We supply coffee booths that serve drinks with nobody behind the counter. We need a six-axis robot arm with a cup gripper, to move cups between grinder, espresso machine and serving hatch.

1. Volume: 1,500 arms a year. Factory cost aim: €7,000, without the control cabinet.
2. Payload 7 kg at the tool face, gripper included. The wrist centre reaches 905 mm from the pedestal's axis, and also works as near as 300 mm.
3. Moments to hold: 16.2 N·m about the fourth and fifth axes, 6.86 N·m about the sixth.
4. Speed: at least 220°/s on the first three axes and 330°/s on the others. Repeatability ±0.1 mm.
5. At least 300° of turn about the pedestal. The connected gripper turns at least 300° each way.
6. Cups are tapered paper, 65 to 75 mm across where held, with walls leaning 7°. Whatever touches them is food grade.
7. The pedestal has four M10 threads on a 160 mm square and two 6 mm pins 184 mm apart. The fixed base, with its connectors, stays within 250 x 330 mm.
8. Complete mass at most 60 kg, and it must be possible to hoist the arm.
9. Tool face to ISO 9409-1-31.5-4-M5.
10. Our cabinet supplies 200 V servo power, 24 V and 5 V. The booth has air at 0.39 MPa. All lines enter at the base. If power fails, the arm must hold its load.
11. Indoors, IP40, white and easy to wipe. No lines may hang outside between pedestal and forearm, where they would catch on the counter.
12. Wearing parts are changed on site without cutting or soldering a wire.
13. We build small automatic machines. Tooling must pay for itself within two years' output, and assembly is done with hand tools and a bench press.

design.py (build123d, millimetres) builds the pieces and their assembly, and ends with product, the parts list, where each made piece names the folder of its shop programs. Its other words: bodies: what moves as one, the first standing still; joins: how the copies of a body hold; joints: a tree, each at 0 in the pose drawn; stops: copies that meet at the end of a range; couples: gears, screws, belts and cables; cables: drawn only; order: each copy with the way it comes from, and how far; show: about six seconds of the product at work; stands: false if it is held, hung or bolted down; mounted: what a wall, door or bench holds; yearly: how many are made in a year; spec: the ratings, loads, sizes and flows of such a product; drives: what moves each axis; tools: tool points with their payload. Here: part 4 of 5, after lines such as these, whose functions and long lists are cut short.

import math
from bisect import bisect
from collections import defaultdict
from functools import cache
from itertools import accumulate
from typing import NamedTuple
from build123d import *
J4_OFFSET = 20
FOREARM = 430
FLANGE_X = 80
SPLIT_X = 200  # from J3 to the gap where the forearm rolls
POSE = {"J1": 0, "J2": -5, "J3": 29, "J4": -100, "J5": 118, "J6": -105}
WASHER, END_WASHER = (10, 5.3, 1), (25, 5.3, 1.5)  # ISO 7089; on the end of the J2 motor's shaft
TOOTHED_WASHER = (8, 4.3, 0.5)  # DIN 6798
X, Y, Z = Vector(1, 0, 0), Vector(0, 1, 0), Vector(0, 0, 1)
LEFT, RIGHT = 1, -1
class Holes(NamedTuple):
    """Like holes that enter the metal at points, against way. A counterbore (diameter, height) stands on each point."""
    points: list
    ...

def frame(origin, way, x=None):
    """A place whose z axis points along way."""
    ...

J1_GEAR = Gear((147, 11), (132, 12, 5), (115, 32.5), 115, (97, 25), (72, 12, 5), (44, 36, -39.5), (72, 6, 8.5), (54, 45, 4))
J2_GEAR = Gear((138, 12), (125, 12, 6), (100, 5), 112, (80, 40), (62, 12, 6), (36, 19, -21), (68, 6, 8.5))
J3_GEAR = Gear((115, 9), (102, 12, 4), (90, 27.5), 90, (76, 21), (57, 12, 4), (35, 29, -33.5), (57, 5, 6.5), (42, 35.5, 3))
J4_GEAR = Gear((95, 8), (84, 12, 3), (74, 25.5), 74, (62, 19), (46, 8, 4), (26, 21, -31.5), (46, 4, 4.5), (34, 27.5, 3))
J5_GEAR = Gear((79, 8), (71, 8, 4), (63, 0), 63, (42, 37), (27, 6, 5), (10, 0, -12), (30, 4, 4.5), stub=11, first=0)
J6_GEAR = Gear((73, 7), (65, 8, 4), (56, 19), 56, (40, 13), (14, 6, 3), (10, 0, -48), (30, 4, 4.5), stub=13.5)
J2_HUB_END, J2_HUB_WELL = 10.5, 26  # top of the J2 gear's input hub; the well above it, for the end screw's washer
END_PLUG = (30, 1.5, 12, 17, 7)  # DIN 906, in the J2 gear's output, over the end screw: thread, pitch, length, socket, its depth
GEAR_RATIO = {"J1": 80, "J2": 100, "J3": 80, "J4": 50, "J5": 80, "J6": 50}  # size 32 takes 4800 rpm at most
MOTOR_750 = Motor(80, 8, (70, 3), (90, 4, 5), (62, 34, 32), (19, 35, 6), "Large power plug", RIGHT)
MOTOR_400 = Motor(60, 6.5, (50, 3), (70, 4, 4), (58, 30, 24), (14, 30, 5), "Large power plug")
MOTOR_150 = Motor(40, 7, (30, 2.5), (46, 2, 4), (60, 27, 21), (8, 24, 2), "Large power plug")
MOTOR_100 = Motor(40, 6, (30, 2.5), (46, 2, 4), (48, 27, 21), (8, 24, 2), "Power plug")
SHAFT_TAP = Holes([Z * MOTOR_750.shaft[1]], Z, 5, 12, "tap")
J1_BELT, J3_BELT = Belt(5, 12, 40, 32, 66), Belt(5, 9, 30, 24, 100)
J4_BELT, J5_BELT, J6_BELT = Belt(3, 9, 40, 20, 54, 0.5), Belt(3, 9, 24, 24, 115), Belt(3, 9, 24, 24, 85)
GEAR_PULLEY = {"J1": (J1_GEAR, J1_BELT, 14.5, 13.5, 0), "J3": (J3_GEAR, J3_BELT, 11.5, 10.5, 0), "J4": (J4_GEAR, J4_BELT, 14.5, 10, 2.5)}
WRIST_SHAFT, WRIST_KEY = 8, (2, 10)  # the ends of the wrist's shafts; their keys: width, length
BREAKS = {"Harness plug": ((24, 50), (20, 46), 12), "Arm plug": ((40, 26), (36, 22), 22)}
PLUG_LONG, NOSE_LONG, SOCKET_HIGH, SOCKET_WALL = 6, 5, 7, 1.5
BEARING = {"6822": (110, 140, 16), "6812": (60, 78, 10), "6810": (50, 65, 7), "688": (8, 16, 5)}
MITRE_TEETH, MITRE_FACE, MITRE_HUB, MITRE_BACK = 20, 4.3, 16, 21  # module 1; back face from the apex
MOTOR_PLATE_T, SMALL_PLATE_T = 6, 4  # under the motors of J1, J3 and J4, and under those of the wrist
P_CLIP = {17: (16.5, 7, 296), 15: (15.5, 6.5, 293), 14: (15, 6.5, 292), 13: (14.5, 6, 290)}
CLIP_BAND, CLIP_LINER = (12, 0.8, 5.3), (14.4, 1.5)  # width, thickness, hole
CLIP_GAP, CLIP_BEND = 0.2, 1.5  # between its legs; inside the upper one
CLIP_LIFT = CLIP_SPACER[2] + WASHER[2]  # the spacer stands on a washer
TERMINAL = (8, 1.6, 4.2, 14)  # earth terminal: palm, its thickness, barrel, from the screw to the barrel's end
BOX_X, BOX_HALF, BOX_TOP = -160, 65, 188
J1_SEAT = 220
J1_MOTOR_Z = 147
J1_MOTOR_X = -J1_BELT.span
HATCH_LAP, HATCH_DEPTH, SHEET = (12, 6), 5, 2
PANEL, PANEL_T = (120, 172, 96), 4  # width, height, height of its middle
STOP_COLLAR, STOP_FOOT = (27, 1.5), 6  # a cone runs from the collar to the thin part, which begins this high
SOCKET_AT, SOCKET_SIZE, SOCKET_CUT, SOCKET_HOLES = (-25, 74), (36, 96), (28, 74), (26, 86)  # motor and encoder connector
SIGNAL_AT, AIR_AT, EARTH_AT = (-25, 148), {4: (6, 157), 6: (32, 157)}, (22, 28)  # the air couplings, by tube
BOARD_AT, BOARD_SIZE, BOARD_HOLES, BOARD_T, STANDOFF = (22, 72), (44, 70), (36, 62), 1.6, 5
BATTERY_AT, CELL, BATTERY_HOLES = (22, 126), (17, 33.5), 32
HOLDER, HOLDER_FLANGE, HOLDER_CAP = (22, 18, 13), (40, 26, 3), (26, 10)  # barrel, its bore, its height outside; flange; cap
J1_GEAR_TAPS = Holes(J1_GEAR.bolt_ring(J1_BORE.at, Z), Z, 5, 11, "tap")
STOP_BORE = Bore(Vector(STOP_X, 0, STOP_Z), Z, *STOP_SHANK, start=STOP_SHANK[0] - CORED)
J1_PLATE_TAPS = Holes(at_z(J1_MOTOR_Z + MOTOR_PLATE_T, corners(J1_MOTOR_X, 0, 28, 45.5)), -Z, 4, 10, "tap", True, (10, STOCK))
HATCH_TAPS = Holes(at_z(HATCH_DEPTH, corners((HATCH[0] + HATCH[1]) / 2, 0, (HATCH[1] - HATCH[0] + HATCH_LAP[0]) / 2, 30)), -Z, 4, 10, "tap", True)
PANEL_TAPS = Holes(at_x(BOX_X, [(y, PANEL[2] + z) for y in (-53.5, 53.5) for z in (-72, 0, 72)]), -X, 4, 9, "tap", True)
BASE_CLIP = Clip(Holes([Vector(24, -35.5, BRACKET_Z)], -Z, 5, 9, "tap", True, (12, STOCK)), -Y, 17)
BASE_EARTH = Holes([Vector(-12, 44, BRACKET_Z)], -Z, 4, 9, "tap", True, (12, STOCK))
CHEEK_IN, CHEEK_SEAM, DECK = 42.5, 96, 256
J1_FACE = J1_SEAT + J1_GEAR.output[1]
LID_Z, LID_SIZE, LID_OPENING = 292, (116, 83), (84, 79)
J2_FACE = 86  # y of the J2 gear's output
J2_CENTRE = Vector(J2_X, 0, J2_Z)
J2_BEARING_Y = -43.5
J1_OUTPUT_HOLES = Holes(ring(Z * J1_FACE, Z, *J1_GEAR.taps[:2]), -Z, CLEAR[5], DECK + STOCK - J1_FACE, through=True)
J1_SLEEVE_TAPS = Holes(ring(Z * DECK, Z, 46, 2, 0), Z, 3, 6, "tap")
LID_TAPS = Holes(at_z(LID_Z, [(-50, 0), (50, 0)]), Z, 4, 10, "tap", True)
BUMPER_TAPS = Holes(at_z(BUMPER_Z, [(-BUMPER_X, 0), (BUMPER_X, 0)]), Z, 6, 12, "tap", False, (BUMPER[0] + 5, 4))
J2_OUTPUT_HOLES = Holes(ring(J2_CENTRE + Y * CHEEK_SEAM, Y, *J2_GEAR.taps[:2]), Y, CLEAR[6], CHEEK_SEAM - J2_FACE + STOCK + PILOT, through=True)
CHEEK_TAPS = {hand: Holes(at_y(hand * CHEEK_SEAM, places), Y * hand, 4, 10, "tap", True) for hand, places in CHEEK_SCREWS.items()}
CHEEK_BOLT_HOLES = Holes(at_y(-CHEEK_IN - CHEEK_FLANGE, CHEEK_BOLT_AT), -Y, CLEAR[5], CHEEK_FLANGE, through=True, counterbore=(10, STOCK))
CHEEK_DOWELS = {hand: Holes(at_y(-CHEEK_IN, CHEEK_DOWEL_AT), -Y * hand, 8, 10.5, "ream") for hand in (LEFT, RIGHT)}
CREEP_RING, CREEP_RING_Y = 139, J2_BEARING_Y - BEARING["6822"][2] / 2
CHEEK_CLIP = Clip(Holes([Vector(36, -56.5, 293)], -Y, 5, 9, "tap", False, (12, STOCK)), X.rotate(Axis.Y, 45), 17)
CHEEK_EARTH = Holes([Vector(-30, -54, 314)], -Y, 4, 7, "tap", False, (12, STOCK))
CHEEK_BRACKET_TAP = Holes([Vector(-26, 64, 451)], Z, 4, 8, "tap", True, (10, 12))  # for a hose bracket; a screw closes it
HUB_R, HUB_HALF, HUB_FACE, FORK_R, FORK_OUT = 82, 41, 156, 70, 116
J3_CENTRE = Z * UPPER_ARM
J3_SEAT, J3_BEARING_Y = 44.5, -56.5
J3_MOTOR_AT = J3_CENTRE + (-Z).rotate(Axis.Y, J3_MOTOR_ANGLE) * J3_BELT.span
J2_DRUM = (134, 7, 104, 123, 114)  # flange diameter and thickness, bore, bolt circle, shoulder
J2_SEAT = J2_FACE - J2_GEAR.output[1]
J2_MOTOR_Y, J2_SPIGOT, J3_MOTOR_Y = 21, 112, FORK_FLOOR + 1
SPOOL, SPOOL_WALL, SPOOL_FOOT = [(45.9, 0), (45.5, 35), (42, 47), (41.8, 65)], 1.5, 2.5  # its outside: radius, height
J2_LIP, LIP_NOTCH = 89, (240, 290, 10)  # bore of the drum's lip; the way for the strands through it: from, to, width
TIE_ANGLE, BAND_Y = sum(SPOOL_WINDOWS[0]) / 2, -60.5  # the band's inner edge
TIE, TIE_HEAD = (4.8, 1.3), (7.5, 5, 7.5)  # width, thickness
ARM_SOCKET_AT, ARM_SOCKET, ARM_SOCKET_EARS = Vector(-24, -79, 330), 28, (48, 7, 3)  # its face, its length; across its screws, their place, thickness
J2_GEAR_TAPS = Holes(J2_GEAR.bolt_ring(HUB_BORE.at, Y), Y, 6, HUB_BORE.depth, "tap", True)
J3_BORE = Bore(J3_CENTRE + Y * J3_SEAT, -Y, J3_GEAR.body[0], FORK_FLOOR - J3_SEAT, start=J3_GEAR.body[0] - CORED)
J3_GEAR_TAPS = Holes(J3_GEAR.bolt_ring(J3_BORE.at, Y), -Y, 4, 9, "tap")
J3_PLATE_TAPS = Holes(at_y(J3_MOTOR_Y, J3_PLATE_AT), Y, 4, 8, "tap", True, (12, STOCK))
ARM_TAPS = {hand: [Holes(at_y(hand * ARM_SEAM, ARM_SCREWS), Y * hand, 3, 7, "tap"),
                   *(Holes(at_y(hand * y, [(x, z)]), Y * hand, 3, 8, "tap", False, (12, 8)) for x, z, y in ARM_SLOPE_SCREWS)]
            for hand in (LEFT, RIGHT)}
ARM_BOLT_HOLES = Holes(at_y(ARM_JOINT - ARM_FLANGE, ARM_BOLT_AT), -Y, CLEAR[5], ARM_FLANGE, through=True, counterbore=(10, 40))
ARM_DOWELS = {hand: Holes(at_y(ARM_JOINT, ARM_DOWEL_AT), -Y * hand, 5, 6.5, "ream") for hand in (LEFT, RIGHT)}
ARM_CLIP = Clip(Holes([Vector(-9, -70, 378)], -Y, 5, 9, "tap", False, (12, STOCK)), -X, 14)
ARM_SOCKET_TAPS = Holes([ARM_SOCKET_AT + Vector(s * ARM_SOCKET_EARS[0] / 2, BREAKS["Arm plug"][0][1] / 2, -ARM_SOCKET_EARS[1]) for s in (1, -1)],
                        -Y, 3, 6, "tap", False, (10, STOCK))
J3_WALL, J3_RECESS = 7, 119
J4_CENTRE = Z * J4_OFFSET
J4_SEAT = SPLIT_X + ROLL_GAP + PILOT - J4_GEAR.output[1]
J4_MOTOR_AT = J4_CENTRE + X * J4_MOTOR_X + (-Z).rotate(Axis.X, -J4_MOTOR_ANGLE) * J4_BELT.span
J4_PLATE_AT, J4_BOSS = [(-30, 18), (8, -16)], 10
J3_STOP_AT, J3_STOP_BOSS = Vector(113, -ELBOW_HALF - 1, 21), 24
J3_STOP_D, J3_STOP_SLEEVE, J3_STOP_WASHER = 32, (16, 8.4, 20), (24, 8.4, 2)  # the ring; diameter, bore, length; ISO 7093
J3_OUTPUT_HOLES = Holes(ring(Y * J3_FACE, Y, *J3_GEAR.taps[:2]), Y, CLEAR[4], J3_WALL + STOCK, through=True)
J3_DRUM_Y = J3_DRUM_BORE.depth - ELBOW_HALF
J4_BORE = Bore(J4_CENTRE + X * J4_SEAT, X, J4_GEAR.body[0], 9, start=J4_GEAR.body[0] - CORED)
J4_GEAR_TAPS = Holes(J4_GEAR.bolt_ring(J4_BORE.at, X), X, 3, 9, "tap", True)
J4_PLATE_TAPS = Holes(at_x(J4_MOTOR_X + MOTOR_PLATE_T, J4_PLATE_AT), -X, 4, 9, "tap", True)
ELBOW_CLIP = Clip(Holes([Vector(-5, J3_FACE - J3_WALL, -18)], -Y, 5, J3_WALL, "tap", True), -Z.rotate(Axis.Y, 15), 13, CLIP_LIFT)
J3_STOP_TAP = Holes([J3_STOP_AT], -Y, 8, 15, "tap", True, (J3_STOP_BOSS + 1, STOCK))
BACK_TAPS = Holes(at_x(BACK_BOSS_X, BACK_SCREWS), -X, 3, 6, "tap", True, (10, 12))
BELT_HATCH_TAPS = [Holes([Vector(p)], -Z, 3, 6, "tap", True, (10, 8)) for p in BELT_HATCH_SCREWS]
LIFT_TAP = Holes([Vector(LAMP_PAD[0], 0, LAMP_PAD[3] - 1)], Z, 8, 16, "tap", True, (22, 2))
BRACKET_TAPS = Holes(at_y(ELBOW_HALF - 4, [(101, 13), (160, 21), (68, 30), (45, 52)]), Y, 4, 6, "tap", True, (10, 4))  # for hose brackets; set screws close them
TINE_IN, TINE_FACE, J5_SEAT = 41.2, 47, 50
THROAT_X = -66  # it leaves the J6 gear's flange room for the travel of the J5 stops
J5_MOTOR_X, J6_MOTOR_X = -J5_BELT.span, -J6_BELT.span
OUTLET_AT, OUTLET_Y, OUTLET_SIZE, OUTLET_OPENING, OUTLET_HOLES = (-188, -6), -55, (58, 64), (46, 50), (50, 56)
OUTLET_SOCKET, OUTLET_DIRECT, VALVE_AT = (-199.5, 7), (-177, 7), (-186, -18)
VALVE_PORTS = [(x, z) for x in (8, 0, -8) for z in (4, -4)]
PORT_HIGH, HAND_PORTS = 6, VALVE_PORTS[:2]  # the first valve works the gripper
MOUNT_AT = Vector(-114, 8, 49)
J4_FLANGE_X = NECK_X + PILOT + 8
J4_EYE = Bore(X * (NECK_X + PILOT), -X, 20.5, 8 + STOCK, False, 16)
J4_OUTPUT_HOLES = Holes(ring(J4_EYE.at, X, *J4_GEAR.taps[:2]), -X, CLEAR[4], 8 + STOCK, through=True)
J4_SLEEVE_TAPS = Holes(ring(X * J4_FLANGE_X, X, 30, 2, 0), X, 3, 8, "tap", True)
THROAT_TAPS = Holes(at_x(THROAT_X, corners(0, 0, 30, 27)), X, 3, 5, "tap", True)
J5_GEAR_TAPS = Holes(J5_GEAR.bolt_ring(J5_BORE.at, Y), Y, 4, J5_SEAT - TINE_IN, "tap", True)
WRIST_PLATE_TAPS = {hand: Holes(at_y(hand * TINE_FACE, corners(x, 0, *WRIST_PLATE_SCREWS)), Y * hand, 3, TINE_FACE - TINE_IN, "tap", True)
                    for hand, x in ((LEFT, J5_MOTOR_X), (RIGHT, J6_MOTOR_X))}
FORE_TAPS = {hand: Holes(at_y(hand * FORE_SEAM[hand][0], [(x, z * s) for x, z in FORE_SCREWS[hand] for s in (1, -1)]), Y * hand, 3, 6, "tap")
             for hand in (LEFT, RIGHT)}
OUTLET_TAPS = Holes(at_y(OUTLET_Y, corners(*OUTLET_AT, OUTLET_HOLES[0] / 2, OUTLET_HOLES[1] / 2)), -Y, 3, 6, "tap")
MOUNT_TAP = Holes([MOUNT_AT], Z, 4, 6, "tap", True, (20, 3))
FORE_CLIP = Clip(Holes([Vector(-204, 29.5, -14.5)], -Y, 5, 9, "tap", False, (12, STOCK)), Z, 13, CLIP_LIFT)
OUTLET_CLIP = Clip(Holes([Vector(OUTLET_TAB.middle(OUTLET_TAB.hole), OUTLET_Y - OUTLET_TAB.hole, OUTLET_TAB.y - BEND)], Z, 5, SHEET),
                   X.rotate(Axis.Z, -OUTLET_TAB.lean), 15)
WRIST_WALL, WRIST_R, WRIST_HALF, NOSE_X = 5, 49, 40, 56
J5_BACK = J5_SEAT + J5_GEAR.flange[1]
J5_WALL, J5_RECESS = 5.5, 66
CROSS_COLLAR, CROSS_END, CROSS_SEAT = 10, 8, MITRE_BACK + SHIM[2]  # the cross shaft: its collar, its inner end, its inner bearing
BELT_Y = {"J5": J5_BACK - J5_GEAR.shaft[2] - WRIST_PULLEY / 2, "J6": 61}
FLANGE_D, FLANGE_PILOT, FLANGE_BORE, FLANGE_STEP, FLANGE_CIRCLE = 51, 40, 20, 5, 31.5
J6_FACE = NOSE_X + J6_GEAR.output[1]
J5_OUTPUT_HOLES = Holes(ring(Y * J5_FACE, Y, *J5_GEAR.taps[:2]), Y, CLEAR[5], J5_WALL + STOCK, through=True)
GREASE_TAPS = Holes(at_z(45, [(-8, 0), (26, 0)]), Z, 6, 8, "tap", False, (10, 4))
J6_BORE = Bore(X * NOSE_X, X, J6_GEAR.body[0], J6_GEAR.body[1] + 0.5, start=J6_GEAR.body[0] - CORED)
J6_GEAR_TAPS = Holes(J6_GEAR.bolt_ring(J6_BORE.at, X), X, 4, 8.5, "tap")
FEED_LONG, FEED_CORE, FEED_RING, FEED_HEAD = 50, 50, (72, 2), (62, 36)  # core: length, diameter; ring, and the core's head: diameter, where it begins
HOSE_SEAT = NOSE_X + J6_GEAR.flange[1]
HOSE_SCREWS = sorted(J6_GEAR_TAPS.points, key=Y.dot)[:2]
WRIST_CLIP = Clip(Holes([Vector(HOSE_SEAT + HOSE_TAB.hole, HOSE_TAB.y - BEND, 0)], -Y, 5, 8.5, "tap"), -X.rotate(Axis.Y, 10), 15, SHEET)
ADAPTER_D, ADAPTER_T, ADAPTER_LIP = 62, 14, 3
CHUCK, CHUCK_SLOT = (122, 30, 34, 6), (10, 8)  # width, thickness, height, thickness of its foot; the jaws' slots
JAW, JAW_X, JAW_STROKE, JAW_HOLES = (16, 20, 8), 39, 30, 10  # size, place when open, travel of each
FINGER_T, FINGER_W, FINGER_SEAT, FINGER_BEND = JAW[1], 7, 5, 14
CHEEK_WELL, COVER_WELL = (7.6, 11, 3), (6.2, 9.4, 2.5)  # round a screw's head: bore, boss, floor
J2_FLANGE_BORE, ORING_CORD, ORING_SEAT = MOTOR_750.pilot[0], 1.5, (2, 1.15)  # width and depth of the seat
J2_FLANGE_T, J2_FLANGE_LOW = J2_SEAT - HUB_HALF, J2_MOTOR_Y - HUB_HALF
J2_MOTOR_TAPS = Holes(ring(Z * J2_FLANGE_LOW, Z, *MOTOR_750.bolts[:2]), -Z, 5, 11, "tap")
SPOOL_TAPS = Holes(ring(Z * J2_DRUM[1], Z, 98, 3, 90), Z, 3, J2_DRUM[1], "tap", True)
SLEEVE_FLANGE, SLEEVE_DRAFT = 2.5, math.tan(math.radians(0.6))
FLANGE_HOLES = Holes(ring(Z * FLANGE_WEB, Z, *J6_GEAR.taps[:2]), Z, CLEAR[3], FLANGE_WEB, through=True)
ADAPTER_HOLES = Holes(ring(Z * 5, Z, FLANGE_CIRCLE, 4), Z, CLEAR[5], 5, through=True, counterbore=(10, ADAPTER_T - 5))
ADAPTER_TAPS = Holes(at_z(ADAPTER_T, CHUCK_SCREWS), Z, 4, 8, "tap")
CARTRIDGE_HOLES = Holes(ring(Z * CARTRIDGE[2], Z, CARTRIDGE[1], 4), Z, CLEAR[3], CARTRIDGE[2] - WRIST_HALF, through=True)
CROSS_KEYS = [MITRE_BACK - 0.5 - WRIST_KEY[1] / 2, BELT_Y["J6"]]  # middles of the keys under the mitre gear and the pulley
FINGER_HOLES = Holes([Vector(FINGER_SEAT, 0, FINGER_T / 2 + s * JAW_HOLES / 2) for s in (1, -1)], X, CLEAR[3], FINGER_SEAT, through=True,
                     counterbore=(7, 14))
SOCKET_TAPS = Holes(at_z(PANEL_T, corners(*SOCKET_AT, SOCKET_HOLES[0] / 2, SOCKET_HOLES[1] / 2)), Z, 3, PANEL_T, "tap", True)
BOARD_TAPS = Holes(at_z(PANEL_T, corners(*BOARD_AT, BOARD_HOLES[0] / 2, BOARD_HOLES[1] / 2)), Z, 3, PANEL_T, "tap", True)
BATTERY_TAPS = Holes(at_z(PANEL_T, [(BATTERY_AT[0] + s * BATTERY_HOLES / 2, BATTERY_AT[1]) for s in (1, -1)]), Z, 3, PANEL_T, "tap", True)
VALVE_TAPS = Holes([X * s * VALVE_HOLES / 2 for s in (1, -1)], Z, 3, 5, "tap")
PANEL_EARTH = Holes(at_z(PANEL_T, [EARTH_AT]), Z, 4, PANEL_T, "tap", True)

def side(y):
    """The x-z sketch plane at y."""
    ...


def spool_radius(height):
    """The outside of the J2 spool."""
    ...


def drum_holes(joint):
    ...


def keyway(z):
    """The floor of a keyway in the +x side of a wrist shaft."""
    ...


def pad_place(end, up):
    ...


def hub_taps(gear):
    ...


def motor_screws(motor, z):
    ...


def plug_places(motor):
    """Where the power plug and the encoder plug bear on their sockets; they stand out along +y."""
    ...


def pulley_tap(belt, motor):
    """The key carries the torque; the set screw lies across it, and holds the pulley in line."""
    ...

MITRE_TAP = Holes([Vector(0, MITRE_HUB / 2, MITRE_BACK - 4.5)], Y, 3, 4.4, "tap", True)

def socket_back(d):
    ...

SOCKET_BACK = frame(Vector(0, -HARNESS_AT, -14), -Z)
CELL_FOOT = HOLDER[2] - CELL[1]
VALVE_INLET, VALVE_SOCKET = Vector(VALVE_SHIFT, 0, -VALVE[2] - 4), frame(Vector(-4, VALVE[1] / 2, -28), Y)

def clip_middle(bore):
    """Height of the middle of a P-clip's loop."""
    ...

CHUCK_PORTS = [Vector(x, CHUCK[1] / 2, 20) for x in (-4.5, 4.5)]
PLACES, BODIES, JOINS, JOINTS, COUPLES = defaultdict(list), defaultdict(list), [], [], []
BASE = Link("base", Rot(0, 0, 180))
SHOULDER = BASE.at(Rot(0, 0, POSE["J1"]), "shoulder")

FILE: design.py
ARM_LINK = SHOULDER.at(Pos(J2_CENTRE) * Rot(0, POSE["J2"], 0), "upper arm")
ELBOW_LINK = ARM_LINK.at(Pos(J3_CENTRE) * Rot(0, POSE["J3"], 0), "elbow")
FORE_LINK = ELBOW_LINK.at(Pos(FOREARM, 0, J4_OFFSET) * Rot(POSE["J4"], 0, 0), "forearm")
WRIST_LINK = FORE_LINK.at(Rot(0, POSE["J5"], 0), "wrist")
TOOL = WRIST_LINK.at(Rot(POSE["J6"], 0, 0), "tool")
HERE = [Location()]
# joint: the links before and after it, its place on the one before, its axis
AXES = {"J1": (BASE, SHOULDER, Z * J1_FACE, Z), "J2": (SHOULDER, ARM_LINK, J2_CENTRE, Y), "J3": (ARM_LINK, ELBOW_LINK, J3_CENTRE, Y),
        "J4": (ELBOW_LINK, FORE_LINK, J4_CENTRE + X * SPLIT_X, X), "J5": (FORE_LINK, WRIST_LINK, Vector(), Y),
        "J6": (WRIST_LINK, TOOL, X * J6_FACE, X)}
# joint: its gear, the link that holds the gear's housing with its place there, and the link on its output with the same
GEARS = {"J1": (J1_GEAR, BASE, frame(Z * J1_SEAT, Z), SHOULDER, frame(Z * J1_SEAT, Z)),
         "J2": (J2_GEAR, ARM_LINK, frame(Y * J2_SEAT, Y), SHOULDER, frame(J2_CENTRE + Y * J2_SEAT, Y)),
         "J3": (J3_GEAR, ARM_LINK, frame(J3_BORE.at, -Y), ELBOW_LINK, frame(Y * J3_SEAT, -Y)),
         "J4": (J4_GEAR, ELBOW_LINK, frame(J4_BORE.at, X), FORE_LINK, frame(X * (J4_SEAT - FOREARM), X)),
         "J5": (J5_GEAR, FORE_LINK, frame(Y * J5_BACK, -Y), WRIST_LINK, frame(Y * J5_BACK, -Y)),
         "J6": (J6_GEAR, WRIST_LINK, frame(J6_BORE.at, X), TOOL, frame(J6_BORE.at, X))}
# joint: watts, its motor, the link that carries it, its place there
MOTORS = {"J1": (750, MOTOR_750, BASE, frame(Vector(J1_MOTOR_X, 0, J1_MOTOR_Z), Z, -Y)), "J2": (750, MOTOR_750, ARM_LINK, frame(Y * J2_MOTOR_Y, Y)),
          "J3": (400, MOTOR_400, ARM_LINK, frame(J3_MOTOR_AT + Y * J3_MOTOR_Y, Y)), "J4": (150, MOTOR_150, ELBOW_LINK, frame(J4_MOTOR_AT, X)),
          "J5": (100, MOTOR_100, FORE_LINK, frame(Vector(J5_MOTOR_X, TINE_FACE, 0), Y, -X)),
          "J6": (100, MOTOR_100, FORE_LINK, frame(Vector(J6_MOTOR_X, -TINE_FACE, 0), -Y))}
# joint: its belt, and the middle of the driven pulley on the motor's link
BELTS = {"J1": (J1_BELT, Z * (J1_SEAT + J1_GEAR.shaft[2] - GEAR_PULLEY["J1"][2] + GEAR_PULLEY["J1"][3] / 2)),
         "J3": (J3_BELT, J3_BORE.at - Y * (J3_GEAR.shaft[2] - GEAR_PULLEY["J3"][2] + GEAR_PULLEY["J3"][3] / 2)),
         "J4": (J4_BELT, J4_BORE.at + X * (J4_GEAR.shaft[2] - GEAR_PULLEY["J4"][2] + GEAR_PULLEY["J4"][3] / 2)),
         "J5": (J5_BELT, Y * BELT_Y["J5"]), "J6": (J6_BELT, -Y * BELT_Y["J6"])}
PULLEY_NAME = {J1_BELT: "Pulley 5M 32T", J3_BELT: "Pulley 5M 24T", J4_BELT: "Pulley 3M 20T", J5_BELT: "Pulley 3M 24T", J6_BELT: "Pulley 3M 24T"}
CROSS_TURN = POSE["J5"] % (360 / J6_BELT.driven)  # it brings the grooves of the cross shaft's pulley under the teeth of its belt
MOTOR_COPIES, PULLEY_COPIES, EARTHS = {}, defaultdict(dict), []

for joint, (before, after, at, axis) in AXES.items():
    before.hinge(joint, after.body, at, axis)


def belt_run(joint):
    """The way of the motor's shaft, and the way from the driven pulley to the motor's."""
    motor, middle = Plane(MOTORS[joint][3]), BELTS[joint][1]
    run = motor.origin - middle
    return motor.z_dir, (run - motor.z_dir * run.dot(motor.z_dir)).normalized()


def pulley_steps(joint, role, link, motor):
    """A bought pulley goes on its key, and its set screw is tightened. Only the motor's pulley has flanges."""
    belt = BELTS[joint][0]
    thread = pulley_tap(belt, motor).d
    length = 3 if joint == "J4" else {3: 5, 4: 8}[thread]
    PULLEY_COPIES[joint][role] = link.fit(PULLEY_NAME[belt] + " plain" * (role == "driven"))
    return [link.put(PULLEY_COPIES[joint][role], Z, 40),
            link.mount(f"Set screw M{thread}x{length}", [frame(Y * (motor.shaft[0] / 2 + length), Y)], Y, 30)]


def gear_steps(joint):
    """A gear unit, with the pulley on its input."""
    gear, carrier, place, driven, output_place = GEARS[joint]
    seat, spin = Plane(place), place * Rot(0, 0, 180 / MITRE_TEETH - CROSS_TURN)
    if joint != "J6":
        spin = frame(seat.origin, seat.z_dir, belt_run(joint)[1] if joint in BELTS else Plane(MOTORS[joint][3]).x_dir)
    shaft, output = carrier.at(spin, f"{joint} input"), driven.at(output_place)
    unit = carrier.fit(f"{joint} gear housing", place) + output.fit(f"{joint} gear output") + shaft.fit(f"{joint} gear input")
    carrier.hinge(shaft.body, shaft.body, seat.origin, AXES[joint][3])
    COUPLES.append({"follows": shaft.body, "drive": joint, "ratio": GEAR_RATIO[joint] * (1 if joint == "J2" else -1), "between": unit[:0:-1],
                    "unit": True})
    steps = [{"put": unit}]
    if gear.hub:
        PULLEY_COPIES[joint]["driven"] = shaft.fit(f"{joint} gear pulley", frame(Z * gear.shaft[2], -Z))
        thick = GEAR_PULLEY[joint][2]
        steps += [shaft.put(PULLEY_COPIES[joint]["driven"], -Z, 30), shaft.bolt(hub_taps(gear), thick, 20 if thick > 12 else 16)]
    elif joint == "J5":
        steps += [key_step(shaft, gear.key), *pulley_steps(joint, "driven", shaft.at(frame(Z * (J5_BACK - BELT_Y[joint]), -Z)), MOTOR_100)]
    elif joint == "J6":
        steps += mitre_steps(shaft.at(Pos(Z * -NOSE_X)), NOSE_X + gear.key)
    return steps


def output_pin_step(joint, host):
    """The pin that clocks a link on a gear's output is pressed into the link, on the bench. Its lands look along the bolt circle."""
    gear, _, _, driven, place = GEARS[joint]
    output, (circle, d, deep) = driven.at(place), gear.pin
    sunk = deep - 0.5
    step = output.mount(f"Diamond pin {d}x{2 * sunk:g}", [frame(Vector(-circle / 2, 0, gear.output[1] + sunk), -Z)], -Z, 20)
    JOINS.append([step["put"][0], host, "press"])
    return step


def key_step(shaft, z):
    return shaft.mount("Key 2x2x10", [Location(keyway(z))], X, 20)


def mitre_steps(link, key):
    """A mitre gear goes on its key up to its shim, which takes its thrust."""
    return [link.mount("Shim", [Pos(Z * MITRE_BACK)], -Z, 30), key_step(link, key), link.mount("Mitre gear", HERE, -Z, 30),
            link.mount("Set screw M3x4", [frame(Vector(0, WRIST_SHAFT / 2 + 4, MITRE_TAP.points[0].Z), Y)], Y, 30)]


def motor_steps(joint, plate=None):
    """A motor with its plate (piece, place on the motor, screw length) and its pulley."""
    watts, motor, carrier, place = MOTORS[joint]
    case, face = carrier.at(place), Plane(place)
    rotor = case.at(Location(), "J2 input")
    if joint in BELTS:
        belt, (way, run) = BELTS[joint][0], belt_run(joint)
        rotor = carrier.at(frame(face.origin, way, run) * Rot(0, 0, belt.teeth % 2 * 180 / belt.driver), f"{joint} motor")
        carrier.hinge(rotor.body, rotor.body, face.origin, way)
    MOTOR_COPIES[joint] = [*(case.fit(f"{watts} W {part}")[0] for part in ("stator", "brake", "encoder")), *rotor.fit(f"{watts} W rotor")]
    steps = [{"put": MOTOR_COPIES[joint]}]
    if plate:
        piece, at, length = plate
        steps += [case.mount(piece, [at], Z, 50), case.bolt(Holes(motor_screws(motor, 0), -Z, motor.bolts[2], 0), motor.flange, length, 140)]
    if joint in BELTS:
        steps += pulley_steps(joint, "driver", rotor.at(Pos(Z * (BELTS[joint][1] - face.origin).dot(face.z_dir))), motor)
    return steps


def plug_step(joint, reach, lift=NOSE_LONG + 2):
    """The harness has come to a motor: its two plugs are brought in from behind the motor, and pushed home."""
    _, motor, carrier, place = MOTORS[joint]
    case = carrier.at(place)
    plugs = [case.fit(name, at)[0] for name, at in plug_places(motor).items()]
    JOINS.extend([each, host, "press"] for each, host in zip(plugs, MOTOR_COPIES[joint][1:3]))  # they latch; the latch is left off
    return {"put": plugs, "path": [case.way(Y * lift), case.way(-Z * reach)]}


def latch_step(link, piece, host, travel=20):
    """A plug is pushed into its socket, and latches; the latch is left off"""
    step = link.mount(piece, HERE, Z, travel)
    JOINS.append([step["put"][0], host, "press"])
    return step


def belt_step(joint, drive=None):
    """With the motor plate slack, the belt is hooked over the motor's pulley and slid onto the driven one, which has no outer flange.
    The motor is then pushed back with a force gauge, and its plate is tightened."""
    belt = MOTORS[joint][2].fit(f"{joint} belt", frame(BELTS[joint][1], *belt_run(joint)))
    COUPLES.append({"follows": f"{joint} motor", "drive": drive or f"{joint} input",
                    "between": PULLEY_COPIES[joint]["driver"] + PULLEY_COPIES[joint]["driven"], "belt": belt[0]})
    return {"put": belt, "in_place": "wound"}


def bearing_step(size, outer, inner, way, seat=None, journal=None, travel=40):
    """A bearing between two links, each given at the bearing's place. A ring is pressed into the seat or onto the journal that is named; else it floats."""
    rings = outer.fit(f"Bearing {size} outer") + inner.fit(f"Bearing {size} inner")
    JOINS.extend([each, host, "press"] for each, host in zip(rings, (seat, journal)) if host)
    return outer.put(rings, way, travel)


def clip_steps(link, clip, length, travel, aside=0):
    """A P-clip, with its spacer, washers and screw. Where its loop lies behind the rim of the opening, it goes in so far aside."""
    tap, washer = clip.tap, WASHER[2]
    at, top = link.at(frame(tap.points[0], tap.way, -clip.toward)), clip.lift + 2 * CLIP_BAND[1] + CLIP_GAP
    unit = [at.fit(f"{part} {clip.bore}", Pos(-P_CLIP[clip.bore][0], 0, clip.lift))[0] for part in ("P-clip", "P-clip liner")]
    loop = {"put": unit, "path": [at.way(Z * 2), at.way(X * aside), at.way(Z * travel)]} if aside else at.put(unit, Z, travel)
    stand = [at.mount("Washer M5", HERE, Z, travel), at.mount("Clip spacer", [Pos(Z * washer)], Z, travel)] if clip.lift == CLIP_LIFT else []
    return [*stand, loop, at.mount("Washer M5", [Pos(Z * top)], Z, travel), link.bolt(tap, top + washer, length, travel)]


def earth_steps(link, tap, toward, length, travel):
    """A ring terminal on bare metal, under a toothed washer and a screw of its own."""
    at, palm = link.at(frame(tap.points[0], tap.way, toward)), TERMINAL[1]
    EARTHS.append(at)
    return [at.mount("Earth terminal", HERE, Z, travel), at.mount("Toothed washer", [Pos(Z * palm)], Z, travel),
            link.bolt(tap, palm + TOOTHED_WASHER[2], length, travel)]


def flange_pin_step(face, host):
    """The pin of an ISO 9409-1 face, pressed in on the bench."""
    step = face.mount("Diamond pin 5x8", [Pos(FLANGE_CIRCLE / 2, 0, -4)], Z, 20)
    JOINS.append([step["put"][0], host, "press"])
    return step


def dowel_step(link, holes, casting):
    """A round dowel, and a diamond pin whose lands stand square to the line between the two."""
    sunk, run = holes.depth - 0.5, holes.points[1] - holes.points[0]
    pins = [link.fit(f"{kind} {holes.d}x{2 * sunk:g}", frame(p - holes.way * sunk, holes.way, run.normalized()))[0]
            for kind, p in zip(("Dowel", "Diamond pin"), holes.points)]
    JOINS.extend([pin, casting, "press"] for pin in pins)
    return link.put(pins, holes.way, 30)


def through(holes, thread, back=False):
    """Clearance holes as places for screws: their heads lie at the mouths, or with back at the far ends."""
    return Holes(holes.points, holes.way * (-1 if back else 1), thread, 0)


def bulkhead_steps(link, piece, d, places, way=Z):
    """They look up from the outlet plate, or down from the connector panel."""
    outer, inner = (SHEET, 0) if way.Z > 0 else (0, PANEL_T)
    return [link.mount(piece, [frame(Vector(*p, outer), way) for p in places], way, 40),
            link.mount(f"Panel nut M{d}", [frame(Vector(*p, inner), -way) for p in places], -way, 30)]


PANEL_LINK = BASE.at(Location(Plane.YZ.offset(BOX_X - PANEL_T)))
BOARD_LINK = PANEL_LINK.at(Pos(*BOARD_AT, PANEL_T + STANDOFF))
HOLDER_LINK = PANEL_LINK.at(frame(Vector(*BATTERY_AT), -Z))
OUTLET_LINK = FORE_LINK.at(Location(side(OUTLET_Y)))
VALVE_LINK = OUTLET_LINK.at(Pos(*VALVE_AT))
HAND_PLUG_LINK = OUTLET_LINK.at(Pos(*OUTLET_SOCKET, SHEET) * socket_back(12))
HARNESS_PLUG_LINK = PANEL_LINK.at(frame(Vector(*SOCKET_AT), -Z) * SOCKET_BACK)
SIGNAL_PLUG_LINK = PANEL_LINK.at(frame(Vector(*SIGNAL_AT), -Z) * socket_back(16))
SPOOL_LINK = ARM_LINK.at(frame(-Y * HUB_HALF, -Y))
RING_LINK, CORE_LINK = (link.at(frame(X * FLANGE_X, X)) for link in (WRIST_LINK, TOOL))
CHUCK_LINK = CORE_LINK.at(Pos(Z * (FEED_LONG + ADAPTER_T)))
CHECK_LINK = CHUCK_LINK.at(frame(Vector(0, CHUCK[1] / 2 + 10, CHUCK_PORTS[0].Z), Y))
CROSS_SHAFT = WRIST_LINK.at(frame(Vector(), -Y) * Rot(0, 0, CROSS_TURN), "cross shaft")

def base_steps():
    holder = HOLDER_LINK
    panel = [PANEL_LINK.mount("Connector panel", HERE, Z, 10),
             PANEL_LINK.mount("Motor connector", [frame(Vector(*SOCKET_AT), -Z)], -Z, 40),
             PANEL_LINK.bolt(through(SOCKET_TAPS, 3, True), PANEL_T + 4, 8), *bulkhead_steps(PANEL_LINK, "Signal socket", 16, [SIGNAL_AT], -Z),
             *bulkhead_steps(PANEL_LINK, "Air coupling", 12, [AIR_AT[4]], -Z), *bulkhead_steps(PANEL_LINK, "Air coupling 6", 12, [AIR_AT[6]], -Z),
             *earth_steps(PANEL_LINK, PANEL_EARTH, -X, 6, 30),
             PANEL_LINK.mount("Board spacer", [Pos(p) for p in BOARD_TAPS.points], Z, 20), BOARD_LINK.mount("Battery board", HERE, Z, 20),
             PANEL_LINK.bolt(BOARD_TAPS, STANDOFF + BOARD_T, 10), holder.mount("Battery holder", HERE, Z, 40),
             PANEL_LINK.bolt(through(BATTERY_TAPS, 3, True), PANEL_T + HOLDER_FLANGE[2], 8),
             latch_step(HARNESS_PLUG_LINK, "Harness plug", "Motor connector-1"), latch_step(SIGNAL_PLUG_LINK, "Signal plug", "Signal socket-1")]
    pin = BASE.at(Pos(STOP_BORE.at))
    JOINS.extend([["Stop pin-1", "Base-1", "press"], ["Stop buffer-1", "Stop pin-1", "press"]])
    return [{"put": BASE.fit("Base")}, pin.mount("Stop pin", HERE, Z, 70), pin.mount("Stop buffer", [Pos(Z * STOP_FOOT)], Z, 60),
            *BASE.group("J1 gear", gear_steps("J1"), Z, 80), BASE.bolt(J1_GEAR_TAPS, J1_GEAR.flange[1], 20),
            *BASE.group("J1 motor", motor_steps("J1", ("J1 motor plate", Rot(0, 0, 90), 14)), -Z, 200),
            BASE.bolt(J1_PLATE_TAPS, MOTOR_PLATE_T, 14, 180), belt_step("J1"),
            *BASE.group("connector panel", panel, -X, 50), BASE.bolt(PANEL_TAPS, PANEL_T, 12, kind="Button screw"),
            plug_step("J1", 70), *clip_steps(BASE, BASE_CLIP, 10, 130, 15), *earth_steps(BASE, BASE_EARTH, X, 10, 130),
            BASE.mount("Bottom plate", [Pos(Z * (HATCH_DEPTH - SHEET))], -Z, 20), BASE.bolt(HATCH_TAPS, SHEET, 10, kind="Button screw"),
            holder.mount("Battery", [Pos(Z * CELL_FOOT)], Z, 50), holder.mount("Battery cap", [Pos(Z * HOLDER[2])], Z, 20)]


def shoulder_steps():
    bench = [SHOULDER.mount("Shoulder", HERE, Z, 10), *(output_pin_step(joint, "Shoulder-1") for joint in ("J1", "J2"))]
    return [*SHOULDER.group("shoulder", bench, Z, 60), SHOULDER.bolt(through(J1_OUTPUT_HOLES, 5, True), DECK - J1_FACE, 20, 80),
            SHOULDER.mount("J1 sleeve", [Pos(Z * DECK)], Z, 150), SHOULDER.bolt(J1_SLEEVE_TAPS, SLEEVE_FLANGE, 6),
            SHOULDER.mount("Lid", [Pos(Z * LID_Z)], Z, 10), SHOULDER.bolt(LID_TAPS, SHEET, 10, kind="Button screw"),
            SHOULDER.mount("J2 bumper", [Pos(p) for p in BUMPER_TAPS.points], Z, 30)]


def upper_arm_steps():
    arm, flange = ARM_LINK, ARM_LINK.at(frame(Y * HUB_HALF, Y))
    hub_end, output = arm.at(frame(Y * (J2_SEAT + J2_HUB_END), Y), "J2 input"), SHOULDER.at(frame(J2_CENTRE + Y * J2_FACE, Y))
    # The gear's hub slides onto the motor's key; a screw in the shaft's end, reached through the output, draws it against the shoulder.
    drive = [flange.mount("J2 motor flange", HERE, Z, 10), flange.mount("Motor O-ring", [Pos(Z * (J2_FLANGE_LOW + ORING_SEAT[1] / 2))], -Z, 10),
             *flange.group("J2 motor", motor_steps("J2"), -Z, 60), flange.bolt(J2_MOTOR_TAPS, MOTOR_750.flange, 16, 140),
             flange.mount("Gear O-ring", [Pos(Z * (J2_FLANGE_T - ORING_SEAT[1] / 2))], Z, 10), *flange.group("J2 gear", gear_steps("J2"), Z, 50),
             hub_end.mount("End washer", HERE, Z, 50), hub_end.bolt(SHAFT_TAP._replace(points=[Vector()]), END_WASHER[2], 12),
             output.mount("End cap", [Pos(Z * -END_PLUG[1])], Z, 20)]
    drum, seat = arm.at(frame(Y * (J2_DRUM[1] - HUB_HALF), -Y)), frame(Y * J2_BEARING_Y, -Y)
    bench = [arm.mount("Upper arm", HERE, Z, 10), *arm.group("J2 drive", drive, Y, 170), arm.bolt(J2_GEAR_TAPS, J2_FLANGE_T + J2_GEAR.flange[1], 30),
             drum.mount("J2 drum", HERE, Z, 100), drum.bolt(through(drum_holes("J2"), 4), 0, 10, 100),
             bearing_step("6822", SHOULDER.at(Pos(J2_CENTRE) * seat), arm.at(seat), Z, None, "J2 drum-1", 80),
             SPOOL_LINK.mount("J2 spool", HERE, Z, 80), drum.bolt(SPOOL_TAPS, SPOOL_FOOT, 8, 80),
             *arm.group("J3 gear", gear_steps("J3"), -Y, 150), arm.bolt(J3_GEAR_TAPS, J3_GEAR.flange[1], 16, 100),
             *arm.group("J3 motor", motor_steps("J3", ("J3 motor plate", frame(Z * MOTOR_PLATE_T, -Z), 12)), Y, 170),
             arm.bolt(J3_PLATE_TAPS, MOTOR_PLATE_T, 14), belt_step("J3")]
    cheek = [SHOULDER.mount("Shoulder cheek", HERE, Z, 10), SHOULDER.mount("Bearing O-ring", [frame(J2_CENTRE + Y * CREEP_RING_Y, Y)], Y, 20)]
    tie = SPOOL_LINK.fit("Cable tie", Rot(0, 0, TIE_ANGLE) * Rot(90, 0, 0))
    JOINS.append([tie[0], "J2 spool-1", "tie"])
    return [*arm.group("upper arm", bench, -Y, 220), SHOULDER.bolt(through(J2_OUTPUT_HOLES, 6), 0, 20),
            dowel_step(SHOULDER, CHEEK_DOWELS[LEFT], "Shoulder-1"),
            *SHOULDER.group("shoulder cheek", cheek, -Y, 90), SHOULDER.bolt(through(CHEEK_BOLT_HOLES, 5), 0, 16, 80),
            *earth_steps(SHOULDER, CHEEK_EARTH, -Z.rotate(Axis.Y, -20), 8, 60), *clip_steps(SHOULDER, CHEEK_CLIP, 10, 60, 10),
            plug_step("J2", 50, 16), {"put": tie, "in_place": "tied"}, plug_step("J3", 50)]


def j3_stop_steps():
    """The ring is stretched onto its sleeve, and the washer keeps it there."""
    stop, long = ELBOW_LINK.at(frame(J3_STOP_AT, -Y)), J3_STOP_SLEEVE[2]
    JOINS.append(["J3 stop buffer-1", "J3 stop sleeve-1", "press"])
    return [*stop.group("J3 stop", [stop.mount("J3 stop sleeve", HERE, Z, 10), stop.mount("J3 stop buffer", HERE, Z, 30)], Z, 30),
            stop.mount("J3 stop washer", [Pos(Z * long)], Z, 30), ELBOW_LINK.bolt(J3_STOP_TAP, long + J3_STOP_WASHER[2], 35)]


def elbow_steps():
    elbow, arm, socket = ELBOW_LINK, ARM_LINK, ARM_LINK.at(Pos(ARM_SOCKET_AT))
    hatch = BELT_HATCH_TAPS[0]._replace(points=[holes.points[0] for holes in BELT_HATCH_TAPS])
    bench = [elbow.mount("Elbow housing", HERE, Z, 10), output_pin_step("J3", "Elbow housing-1"),
             elbow.mount("Set screw M4x5", [frame(p, Y) for p in BRACKET_TAPS.points], Y, 20),
             elbow.mount("Set screw M8x8", [Pos(LIFT_TAP.points[0])], Z, 20)]
    # The J4 belt goes in on the motor's pulley. It is led onto the gear's, and tightened, through the hatch in the underside.
    dodge = Vector(0, -0.7, -J4_PLATE_AT[1][1])  # the plate's ear passes between the heads of the J3 output's screws
    past_heads = [elbow.way(move) for move in (-X * 60, dodge, -X * 105, -dodge, -X * 80)]
    drive = [{"group": "J4 motor", "steps": motor_steps("J4", ("J4 motor plate", Location(), 12))}, {"put": ["@J4 motor"], "path": past_heads},
             elbow.bolt(J4_PLATE_TAPS, MOTOR_PLATE_T, 14, 220),
             *elbow.group("J4 gear", gear_steps("J4"), X, 80), elbow.bolt(J4_GEAR_TAPS, J4_GEAR.flange[1], 16), belt_step("J4"),
             elbow.mount("J4 belt cover", HERE, -Z, 40), elbow.bolt(hatch, COVER_WELL[2], 8)]
    drum, seat = elbow.at(frame(Y * J3_DRUM_Y, -Y)), frame(Y * J3_BEARING_Y, -Y)
    cheek = [arm.mount("Arm cheek", HERE, Z, 10), bearing_step("6812", arm.at(Pos(J3_CENTRE) * seat), elbow.at(seat), -Z, "Arm cheek-1")]
    return [*elbow.group("elbow", bench, -Y, 160), elbow.bolt(through(J3_OUTPUT_HOLES, 4, True), J3_WALL, 16, 100),
            *drive, *clip_steps(elbow, ELBOW_CLIP, 30, 130, 15),
            drum.mount("J3 drum", HERE, Z, 30), drum.bolt(through(drum_holes("J3"), 4), 0, 10), dowel_step(arm, ARM_DOWELS[LEFT], "Upper arm-1"),
            *arm.group("arm cheek", cheek, -Y, 90), arm.bolt(through(ARM_BOLT_HOLES, 5), 0, 16, 90),
            socket.mount("Arm socket", HERE, -Y, 50), arm.bolt(ARM_SOCKET_TAPS, ARM_SOCKET_EARS[2], 8),
            latch_step(socket, "Arm plug", "Arm socket-1", 10), *clip_steps(arm, ARM_CLIP, 10, 50), plug_step("J4", 130), *j3_stop_steps()]


def forearm_steps():
    fore, outlets = FORE_LINK, OUTLET_LINK
    plate = [outlets.mount("Outlet plate", HERE, Z, 10), VALVE_LINK.mount("Valve block", HERE, -Z, 20),
             VALVE_LINK.bolt(VALVE_TAPS, SHEET, 6, kind="Button screw"),
             *bulkhead_steps(outlets, "Hand socket", 12, [OUTLET_SOCKET]), *bulkhead_steps(outlets, "Air coupling 6", 12, [OUTLET_DIRECT]),
             latch_step(HAND_PLUG_LINK, "Signal plug", "Hand socket-1"), latch_step(VALVE_LINK.at(VALVE_SOCKET), "Valve plug", "Valve block-1", 10)]
    bench = [fore.mount("Forearm", HERE, X, 10), output_pin_step("J4", "Forearm-1")]
    throat = [fore.mount("Throat plate", [frame(X * THROAT_X, X)], X, 10), fore.mount("J5 stop pad", [Location(), Rot(180, 0, 0)], X, 20)]
    JOINS.extend([pad, "Throat plate-1", "glue"] for pad in throat[1]["put"])
    return [*fore.group("forearm", bench, X, 30), fore.bolt(through(J4_OUTPUT_HOLES, 4, True), J4_FLANGE_X - J4_EYE.at.X, 16, 280),
            fore.mount("J4 sleeve", [frame(X * J4_FLANGE_X, X)], X, 360), fore.bolt(J4_SLEEVE_TAPS, SLEEVE_FLANGE, 8, 280),
            *clip_steps(fore, FORE_CLIP, 30, 100), *fore.group("outlet plate", plate, -Y, 100), fore.bolt(OUTLET_TAPS, SHEET, 6, kind="Button screw"),
            *fore.group("throat plate", throat, X, 130), fore.bolt(THROAT_TAPS, SHEET, 6, 130, "Button screw")]


def wrist_steps():
    fore, wrist, shaft = FORE_LINK, WRIST_LINK, CROSS_SHAFT
    case, wide, seat = wrist.at(frame(Vector(), -Y)), BEARING["688"][2], frame(-Y * WRIST_HALF, -Y)
    wrist.hinge(shaft.body, shaft.body, -Y * WRIST_HALF, -Y)
    # The shaft is ground to tolerance j5, a light push fit in its two bearings.
    small = [bearing_step("688", case.at(Pos(Z * z)), shaft.at(Pos(Z * z)), -Z, "Cartridge-1", "Cross shaft-1")
             for z in (TINE_FACE - wide, CROSS_SEAT)]
    cartridge = [case.mount("Cartridge", HERE, Z, 10), small[0], case.mount("Bearing spacer", [Pos(Z * (CROSS_SEAT + wide))], -Z, 30),
                 shaft.mount("Cross shaft", HERE, -Z, 60), small[1], bearing_step("6810", fore.at(seat), wrist.at(seat), -Z, None, "Cartridge-1"),
                 *mitre_steps(shaft, CROSS_KEYS[0]), shaft.mount("Pulley spacer", [Pos(Z * TINE_FACE)], Z, 30), key_step(shaft, CROSS_KEYS[1]),
                 *pulley_steps("J6", "driven", shaft.at(Pos(Z * BELT_Y["J6"])), MOTOR_100)]
    plain = J6_GEAR_TAPS._replace(points=[p for p in J6_GEAR_TAPS.points if p not in HOSE_SCREWS])
    bench = [wrist.mount("Wrist housing", HERE, X, 10), output_pin_step("J5", "Wrist housing-1")]
    steps = [*wrist.group("wrist", bench, X.rotate(Axis.Y, -POSE["J5"]), 120), *fore.group("J5 gear", gear_steps("J5"), Y, 60),
             fore.bolt(J5_GEAR_TAPS, J5_GEAR.flange[1], 16), wrist.bolt(through(J5_OUTPUT_HOLES, 5, True), J5_WALL, 14, 100),
             *wrist.group("cartridge", cartridge, -Y, 70), case.bolt(through(CARTRIDGE_HOLES, 3), 0, 16),
             *wrist.group("J6 gear", gear_steps("J6"), X, 70), wrist.bolt(plain, J6_GEAR.flange[1], 14),
             wrist.mount("Hose bracket", [frame(X * HOSE_SEAT, X, -Z)], X, 30),
             wrist.bolt(plain._replace(points=HOSE_SCREWS), J6_GEAR.flange[1] + SHEET, 16),
             wrist.mount("Set screw M6x6", [Pos(p) for p in GREASE_TAPS.points], Z, 20)]
    COUPLES.append({"follows": shaft.body, "drive": "J6 input", "ratio": -1, "between": ["Mitre gear-1", "Mitre gear-2"]})
    for joint, hand, drive in (("J5", LEFT, None), ("J6", RIGHT, shaft.body)):
        steps += [*fore.group(f"{joint} motor", motor_steps(joint, ("Wrist motor plate", Location(), 10)), Y * hand, 130),
                  fore.bolt(WRIST_PLATE_TAPS[hand], SMALL_PLATE_T, 10), plug_step(joint, 50), belt_step(joint, drive)]
    flange = TOOL.at(frame(X * J6_FACE, X))
    bench = [flange.mount("Tool flange", HERE, Z, 10), output_pin_step("J6", "Tool flange-1"), flange_pin_step(CORE_LINK, "Tool flange-1")]
    return [*steps, *flange.group("tool flange", bench, Z, 20), flange.bolt(through(FLANGE_HOLES, 3), 0, 8)]


def cover_steps():
    steps = []
    for hand, name in ((LEFT, "left"), (RIGHT, "right")):
        rim, *slope = ARM_TAPS[hand]
        steps += [SHOULDER.mount(f"Shoulder cover {name}", HERE, Y * hand, 40), SHOULDER.bolt(CHEEK_TAPS[hand], CHEEK_WELL[2], 10),
                  ARM_LINK.mount(f"Arm cover {name}", HERE, Y * hand, 80),
                  ARM_LINK.bolt(rim._replace(points=rim.points + [h.points[0] for h in slope]), COVER_WELL[2], 8, 80),
                  FORE_LINK.mount(f"Forearm cover {name}", HERE, Y * hand, 40), FORE_LINK.bolt(FORE_TAPS[hand], COVER_WELL[2], 6)]
    return [*steps, ELBOW_LINK.mount("Elbow cover", HERE, -X, 50), ELBOW_LINK.bolt(BACK_TAPS, COVER_WELL[2], 8),
            SHOULDER.bolt(CHEEK_BRACKET_TAP, 0, 6), FORE_LINK.mount("Tie mount", [Pos(MOUNT_AT)], Z, 20), FORE_LINK.bolt(MOUNT_TAP, 3, 8)]


def gripper_steps():
    adapter, chuck = CORE_LINK.at(Pos(Z * FEED_LONG)), CHUCK_LINK
    jaws = [chuck.at(Rot(0, 0, turn) * Pos(JAW_X, 0, CHUCK[2]), name) for name, turn in (("first jaw", 0), ("second jaw", 180))]
    bench = [adapter.put(RING_LINK.fit("Feed-through ring") + CORE_LINK.fit("Feed-through core"), Z, 10),
             flange_pin_step(adapter, "Feed-through core-1")]
    steps = [*adapter.group("feed-through", bench, Z, 50),
             adapter.mount("Gripper adapter", HERE, Z, 20), adapter.bolt(through(ADAPTER_HOLES, 5), 0, 60, 80),
             chuck.put(chuck.fit("Air chuck") + [jaw.fit("Chuck jaw")[0] for jaw in jaws], Z, 20), adapter.bolt(ADAPTER_TAPS, CHUCK[3], 12),
             latch_step(CHECK_LINK, "Check valve", "Air chuck-1")]  # the collets of the chuck's ports grip its nipples
    for jaw, up in zip(jaws, (Z, -Z)):
        JOINTS.append({"name": jaw.body, "type": "slide", "on": TOOL.body, "moves": jaw.body, "at": jaw.point(Vector()), "axis": jaw.way(-X),
                       "range": [0, JAW_STROKE]})
        finger = jaw.at(frame(Vector(0, -FINGER_T / 2, JAW[2]), Y, Z))
        body, pads = finger.fit("Finger"), finger.fit("Finger pad", *[pad_place(end, up) for end in (1, -1)])
        JOINS.extend([pad, body[0], "glue"] for pad in pads)
        steps += [finger.put(body, X, 20), finger.bolt(through(FINGER_HOLES, 3), 0, 10, 100), finger.put(pads, -Y, 12)]
    plug = OUTLET_LINK.fit("Hand plug", Pos(*OUTLET_SOCKET, SHEET + 5))
    JOINS.append([plug[0], "Hand socket-1", "press"])  # its coupling nut screws on; the thread is left off
    spare = [Pos(*port, PORT_HIGH) for port in VALVE_PORTS if port not in HAND_PORTS]
    blanks = VALVE_LINK.fit("Blanking plug", *spare) + OUTLET_LINK.fit("Blanking plug 6", Pos(*OUTLET_DIRECT, SHEET + 8))
    hosts = ["Valve block-1"] * len(spare) + ["Air coupling 6-2"]
    JOINS.extend([blank, host, "press"] for blank, host in zip(blanks, hosts))  # the collets of the ports grip them
    nut = frame(OUTLET_CLIP.tap.points[0] - Z * SHEET, -Z)
    return [*steps, OUTLET_LINK.put(plug + blanks, Z, 30), *clip_steps(WRIST_LINK, WRIST_CLIP, 12, 30),
            *clip_steps(FORE_LINK, OUTLET_CLIP, 12, 30), FORE_LINK.mount("Lock nut M5", [nut], -Z, 20)]


# Socket screws are class 12.9, and every screw has a locking patch on its thread.
# The harness is in two lengths, which meet at the socket in the upper arm. Each is drawn through its links before their clips, plugs and lids
# go on: the plugs one behind another, then the tubes. The arm socket's crimped contacts are pushed in after that.
# At J4 the last plug, 10 x 8, passes beside three leads in a bore of 16.3.
# An endless belt is changed over a free end of the harness, with no wire undone: that of J1 over the harness plug and the signal plug behind
# the panel, and that of J4 over the arm plug, which comes in through the J3 drum.
ORDER = [*base_steps(), *shoulder_steps(), *upper_arm_steps(), *elbow_steps(), *forearm_steps(), *wrist_steps(), *cover_steps(), *gripper_steps()]


# ================================================================ harness
# The strands run from the base as one round bundle, 18 across, and 15 from the J2 motor on; each leaves it at its motor or outlet.
# They are loose ETFE cores in braided sleeves, which slide on each other where the bundle twists, and are greased there but dry at the clips.
POWER, DATA, AIR, EARTH = "orange rubber", "green rubber", "blue plastic", "yellow rubber"
STRANDS = {"J1": (7, POWER), "J2": (7, POWER), "J3": (6, POWER), "J4": (5, POWER), "J5": (5, POWER), "J6": (5, POWER), "signal": (5, "grey rubber"),
           "valve air": (4, AIR), "direct air": (6, AIR), "encoders": (3, DATA), "earth": (2.5, EARTH)}
# strand: its radius and angle in the bundle, up to J2, up to the J4 motor, and from there on
THICK = {"J2": (1, 356), "valve air": (7, 0), "signal": (6.7, 40), "direct air": (6.3, 95), "J6": (6.8, 145), "encoders": (7.8, 176), "J5": (6.8, 207),
         "J3": (6.3, 257), "earth": (8, 289), "J4": (6.8, 317)}
THIN = {"valve air": (0.6, 8), "encoders": (5.8, 8), "J5": (4.9, 54), "J4": (4.9, 116), "direct air": (4.4, 188), "signal": (4.9, 261), "J6": (4.9, 322)}
LAST = {"encoders": (0.6, 10), "J5": (4.4, 51), "valve air": (4.9, 109), "direct air": (3.9, 177), "signal": (4.4, 259), "J6": (4.4, 328)}
# Past the J1 motor the strands lie flat, each at its own height.
FLAT = {"earth": 66, "J3": 71, "J5": 77, "J4": 82, "J2": 88, "J6": 95, "valve air": 100, "signal": 105, "direct air": 111}
# On the J2 spool they lie side by side, from the inside outward; all but the J2 motor's own then turn in through the drum.
BAND = ["valve air", "signal", "J4", "J2", "direct air", "J3", "J5", "J6", "encoders"]
INTO_HUB, HUB_WAY_R, BAND_TURN = [name for name in BAND if name != "J2"], 49, 230  # their radius in the drum; where the outer ones begin to turn
# angle: gap between band and spool, on the shoulder and then on the arm
BAND_LOOSE, BAND_CLOSE = {-10: 16, 45: 10, 90: 18, 135: 21, 180: 21, 225: 28, 270: 29}, {-10: 7, 40: 1.5, 80: 0.3, 120: 0.3, 160: 0.3}


class Spot(NamedTuple):
    """A place that a cable passes, on a body of the robot. Without a way, the cable curves evenly through it."""
    body: str
    at: Vector
    way: Vector = None


def spot(link, at, way=None):
    return Spot(link.body, Vector(link.point(Vector(at))), None if way is None else Vector(link.way(Vector(way).normalized())))


def via(link, *places):
    return [spot(link, at) for at in places]


def curved(spots):
    """Gives each spot that has no way the tangent of the circle through it and its neighbours."""
    out = list(spots)
    for k, (before, here, after) in enumerate(zip(spots, spots[1:], spots[2:]), 1):
        if here.way is None:
            a, b = here.at - before.at, after.at - here.at
            out[k] = here._replace(way=(a * b.dot(b) + b * a.dot(a)).normalized())
    return out


def carried(spots):
    """Each spot with a way across the cable, which is carried along without a twist."""
    last, across = spots[0].way, spots[0].way.cross(Vector(1, 1, 1)).normalized()
    for here in curved(spots):
        across, last = across - (last + here.way) * (across.dot(here.way) / (1 + last.dot(here.way))), here.way
        yield here, across


def beside(here, across, radius, angle):
    turn = math.radians(angle)
    return here._replace(at=here.at + (across * math.cos(turn) + here.way.cross(across) * math.sin(turn)) * radius)


def laid(lay, turn, *runs, twist=0):
    """For each of a bundle's runs, the spots of each strand in it. The bundle is turned about its middle, and its first run twists from spot to spot."""
    middle, ends = list(carried([here for run in runs for here in run])), [0, *accumulate(map(len, runs))]
    strands = {name: [beside(*each, r, angle + turn + twist * max(ends[1] - k, 0)) for k, each in enumerate(middle)] for name, (r, angle) in lay.items()}
    return [{name: spots[a:b] for name, spots in strands.items()} for a, b in zip(ends, ends[1:])]


def clipped(link, clip, way):
    tap = clip.tap
    return spot(link, tap.points[0] + tap.way * (clip.lift + clip_middle(clip.bore)) + clip.toward * P_CLIP[clip.bore][0], way)


def flat(name):
    return [spot(BASE, (J1_MOTOR_X + x, -49.5, FLAT[name]), X) for x in (-12, -4)]


def in_row(name, row):
    """From the edge of a row of strands to the middle of one."""
    return sum(STRANDS[other][0] for other in row[:row.index(name)]) + STRANDS[name][0] / 2


def round_j2(link, angle, r, y, way=None):
    """A spot at an angle and radius about J2; without a way, the strand runs round it."""
    centre = J2_CENTRE if link is SHOULDER else Vector()
    return spot(link, centre + Vector(r, y, 0).rotate(Axis.Y, -angle), way and Vector(way).rotate(Axis.Y, -angle))

def wound(name):
    """Round the spool, up to the tie."""
    y = BAND_Y - in_row(name, BAND)
    height = -y - HUB_HALF
    r, strap = spool_radius(height - 1) + STRANDS[name][0] / 2, TIE[1] * (height < SPOOL[1][1])
    return [*(round_j2(link, angle, r + gap, y) for link, gaps in ((SHOULDER, BAND_LOOSE), (ARM_LINK, BAND_CLOSE)) for angle, gap in gaps.items()),
            round_j2(ARM_LINK, TIE_ANGLE, r + strap + 0.2, y, Z)]


def through_drum(name):
    """From the tie a strand turns inward in a quarter circle, and passes the notches of spool and drum."""
    y, along = BAND_Y - in_row(name, BAND), in_row(name, INTO_HUB)
    angle = LIP_NOTCH[0] + math.degrees(along / HUB_WAY_R)
    bend = 16 + along if BAND.index(name) < BAND.index("J2") else math.radians(angle - BAND_TURN) * HUB_WAY_R
    turn = [round_j2(ARM_LINK, angle - math.degrees(bend * (1 - way.Y) / HUB_WAY_R), HUB_WAY_R, y + bend * (1 - way.Z), way)
            for way in (Z, (Y + Z).normalized(), Y)]
    return [*turn, round_j2(ARM_LINK, angle, HUB_WAY_R, along / 4 - 33, Y)]


def at_break(z):
    return spot(ARM_LINK, ARM_SOCKET_AT + Z * z, Z)


# Slack: a coil in the base lets the panel out by a hand's width. 470 mm of bundle twist with J1, 300 with J3 and 370 with J4; each is clipped
# untwisted in the middle of its joint's range.
# J2 winds the band on and off its spool like a clock spring. The band is 700 long: at -100 it lies close on the spool, and at 135 its outer turn
# lies along the cheek's wall, which PTFE tape lines. Each strand bends only about its own middle, and never under a radius of 37.
COIL, UP_J1, TO_BAND = laid(
    THICK, 270, [spot(BASE, (-15, -73, 60), (10, -1, -7)), *via(BASE, (42, -58, 29), (73, -5, 25), (45, 49, 29), (-14, 38, 51), (-24, -7, 72), (-3, -48, 90))],
    [clipped(BASE, BASE_CLIP, X), *via(BASE, (65, -44, 89), (75, 8, 64), (31, 34, 71), (2, 15, 109)), spot(BASE, (0, 0, 156), Z),
     spot(SHOULDER, (1, 5, 237), Z), *via(SHOULDER, (-1, -18, 270), (5, -43, 273))],
    [*via(SHOULDER, (25, -62, 271)), clipped(SHOULDER, CHEEK_CLIP, X + Z), spot(SHOULDER, (62, -71, 308), (5, -3, 11))], twist=-22)
UP_THE_ARM, TO_DRUM = laid(
    THIN, 7, [spot(ARM_LINK, (-53, 13, -33), (-9, 0, 10)),
              *via(ARM_LINK, (-58, 0, 32), (-44, 6, 99), (-39, 10, 196), (-41, -21, 219), (-36, -51, 225), (-27, -76, 271)), at_break(-ARM_SOCKET)],
    [at_break(BREAKS["Arm plug"][2]), clipped(ARM_LINK, ARM_CLIP, Z), *via(ARM_LINK, (-33, -78, 424), (-40, -83, 477), (-1, -105, 490), (20, -99, 461)),
     spot(ARM_LINK, (17, -70, 446), (-2, 11, -2))])
INTO_ELBOW, TO_FOREARM = laid(
    LAST, 270, [spot(ELBOW_LINK, (11, -23, -32), (-7, 9, -3))],
    [clipped(ELBOW_LINK, ELBOW_CLIP, -X.rotate(Axis.Y, 15)), *via(ELBOW_LINK, (-50, -13, -6), (-34, -5, 39), (18, -1, 51), (77, 0, 32)),
     spot(ELBOW_LINK, (128, 0, J4_OFFSET), X), spot(FORE_LINK, (J4_FLANGE_X - 8, 0, 0), X), clipped(FORE_LINK, FORE_CLIP, X)])


def to_tie(name):
    return [*COIL[name], *UP_J1[name], *TO_BAND[name], *wound(name)]


def lower(name):
    """From beside the J1 motor to the socket in the upper arm."""
    return [*flat(name), *to_tie(name), *through_drum(name), *UP_THE_ARM[name]]


def upper(name):
    """From the plug in the upper arm to the clip in the forearm."""
    return [*TO_DRUM[name], *INTO_ELBOW[name], *TO_FOREARM[name]]


def at_plug(joint, which=0, at=(0, 0, PLUG_LONG), way=-Z):
    """The end of a lead on a motor's power plug (0) or encoder plug (1)."""
    _, motor, carrier, place = MOTORS[joint]
    return spot(carrier.at(place * list(plug_places(motor).values())[which]), at, way)


def bus(joint, leaving=False):
    """The encoder bus comes to a motor's plug, or leaves it."""
    shift = -2 if leaving else 2
    return at_plug(joint, 1, (2, shift, PLUG_LONG) if joint == "J2" else (-shift, 0, PLUG_LONG), Z if leaving else -Z)


def from_connector(z, y=0):
    return spot(PANEL_LINK, (SOCKET_AT[0] + y, z, -SOCKET_BACK.position.Z), Z)
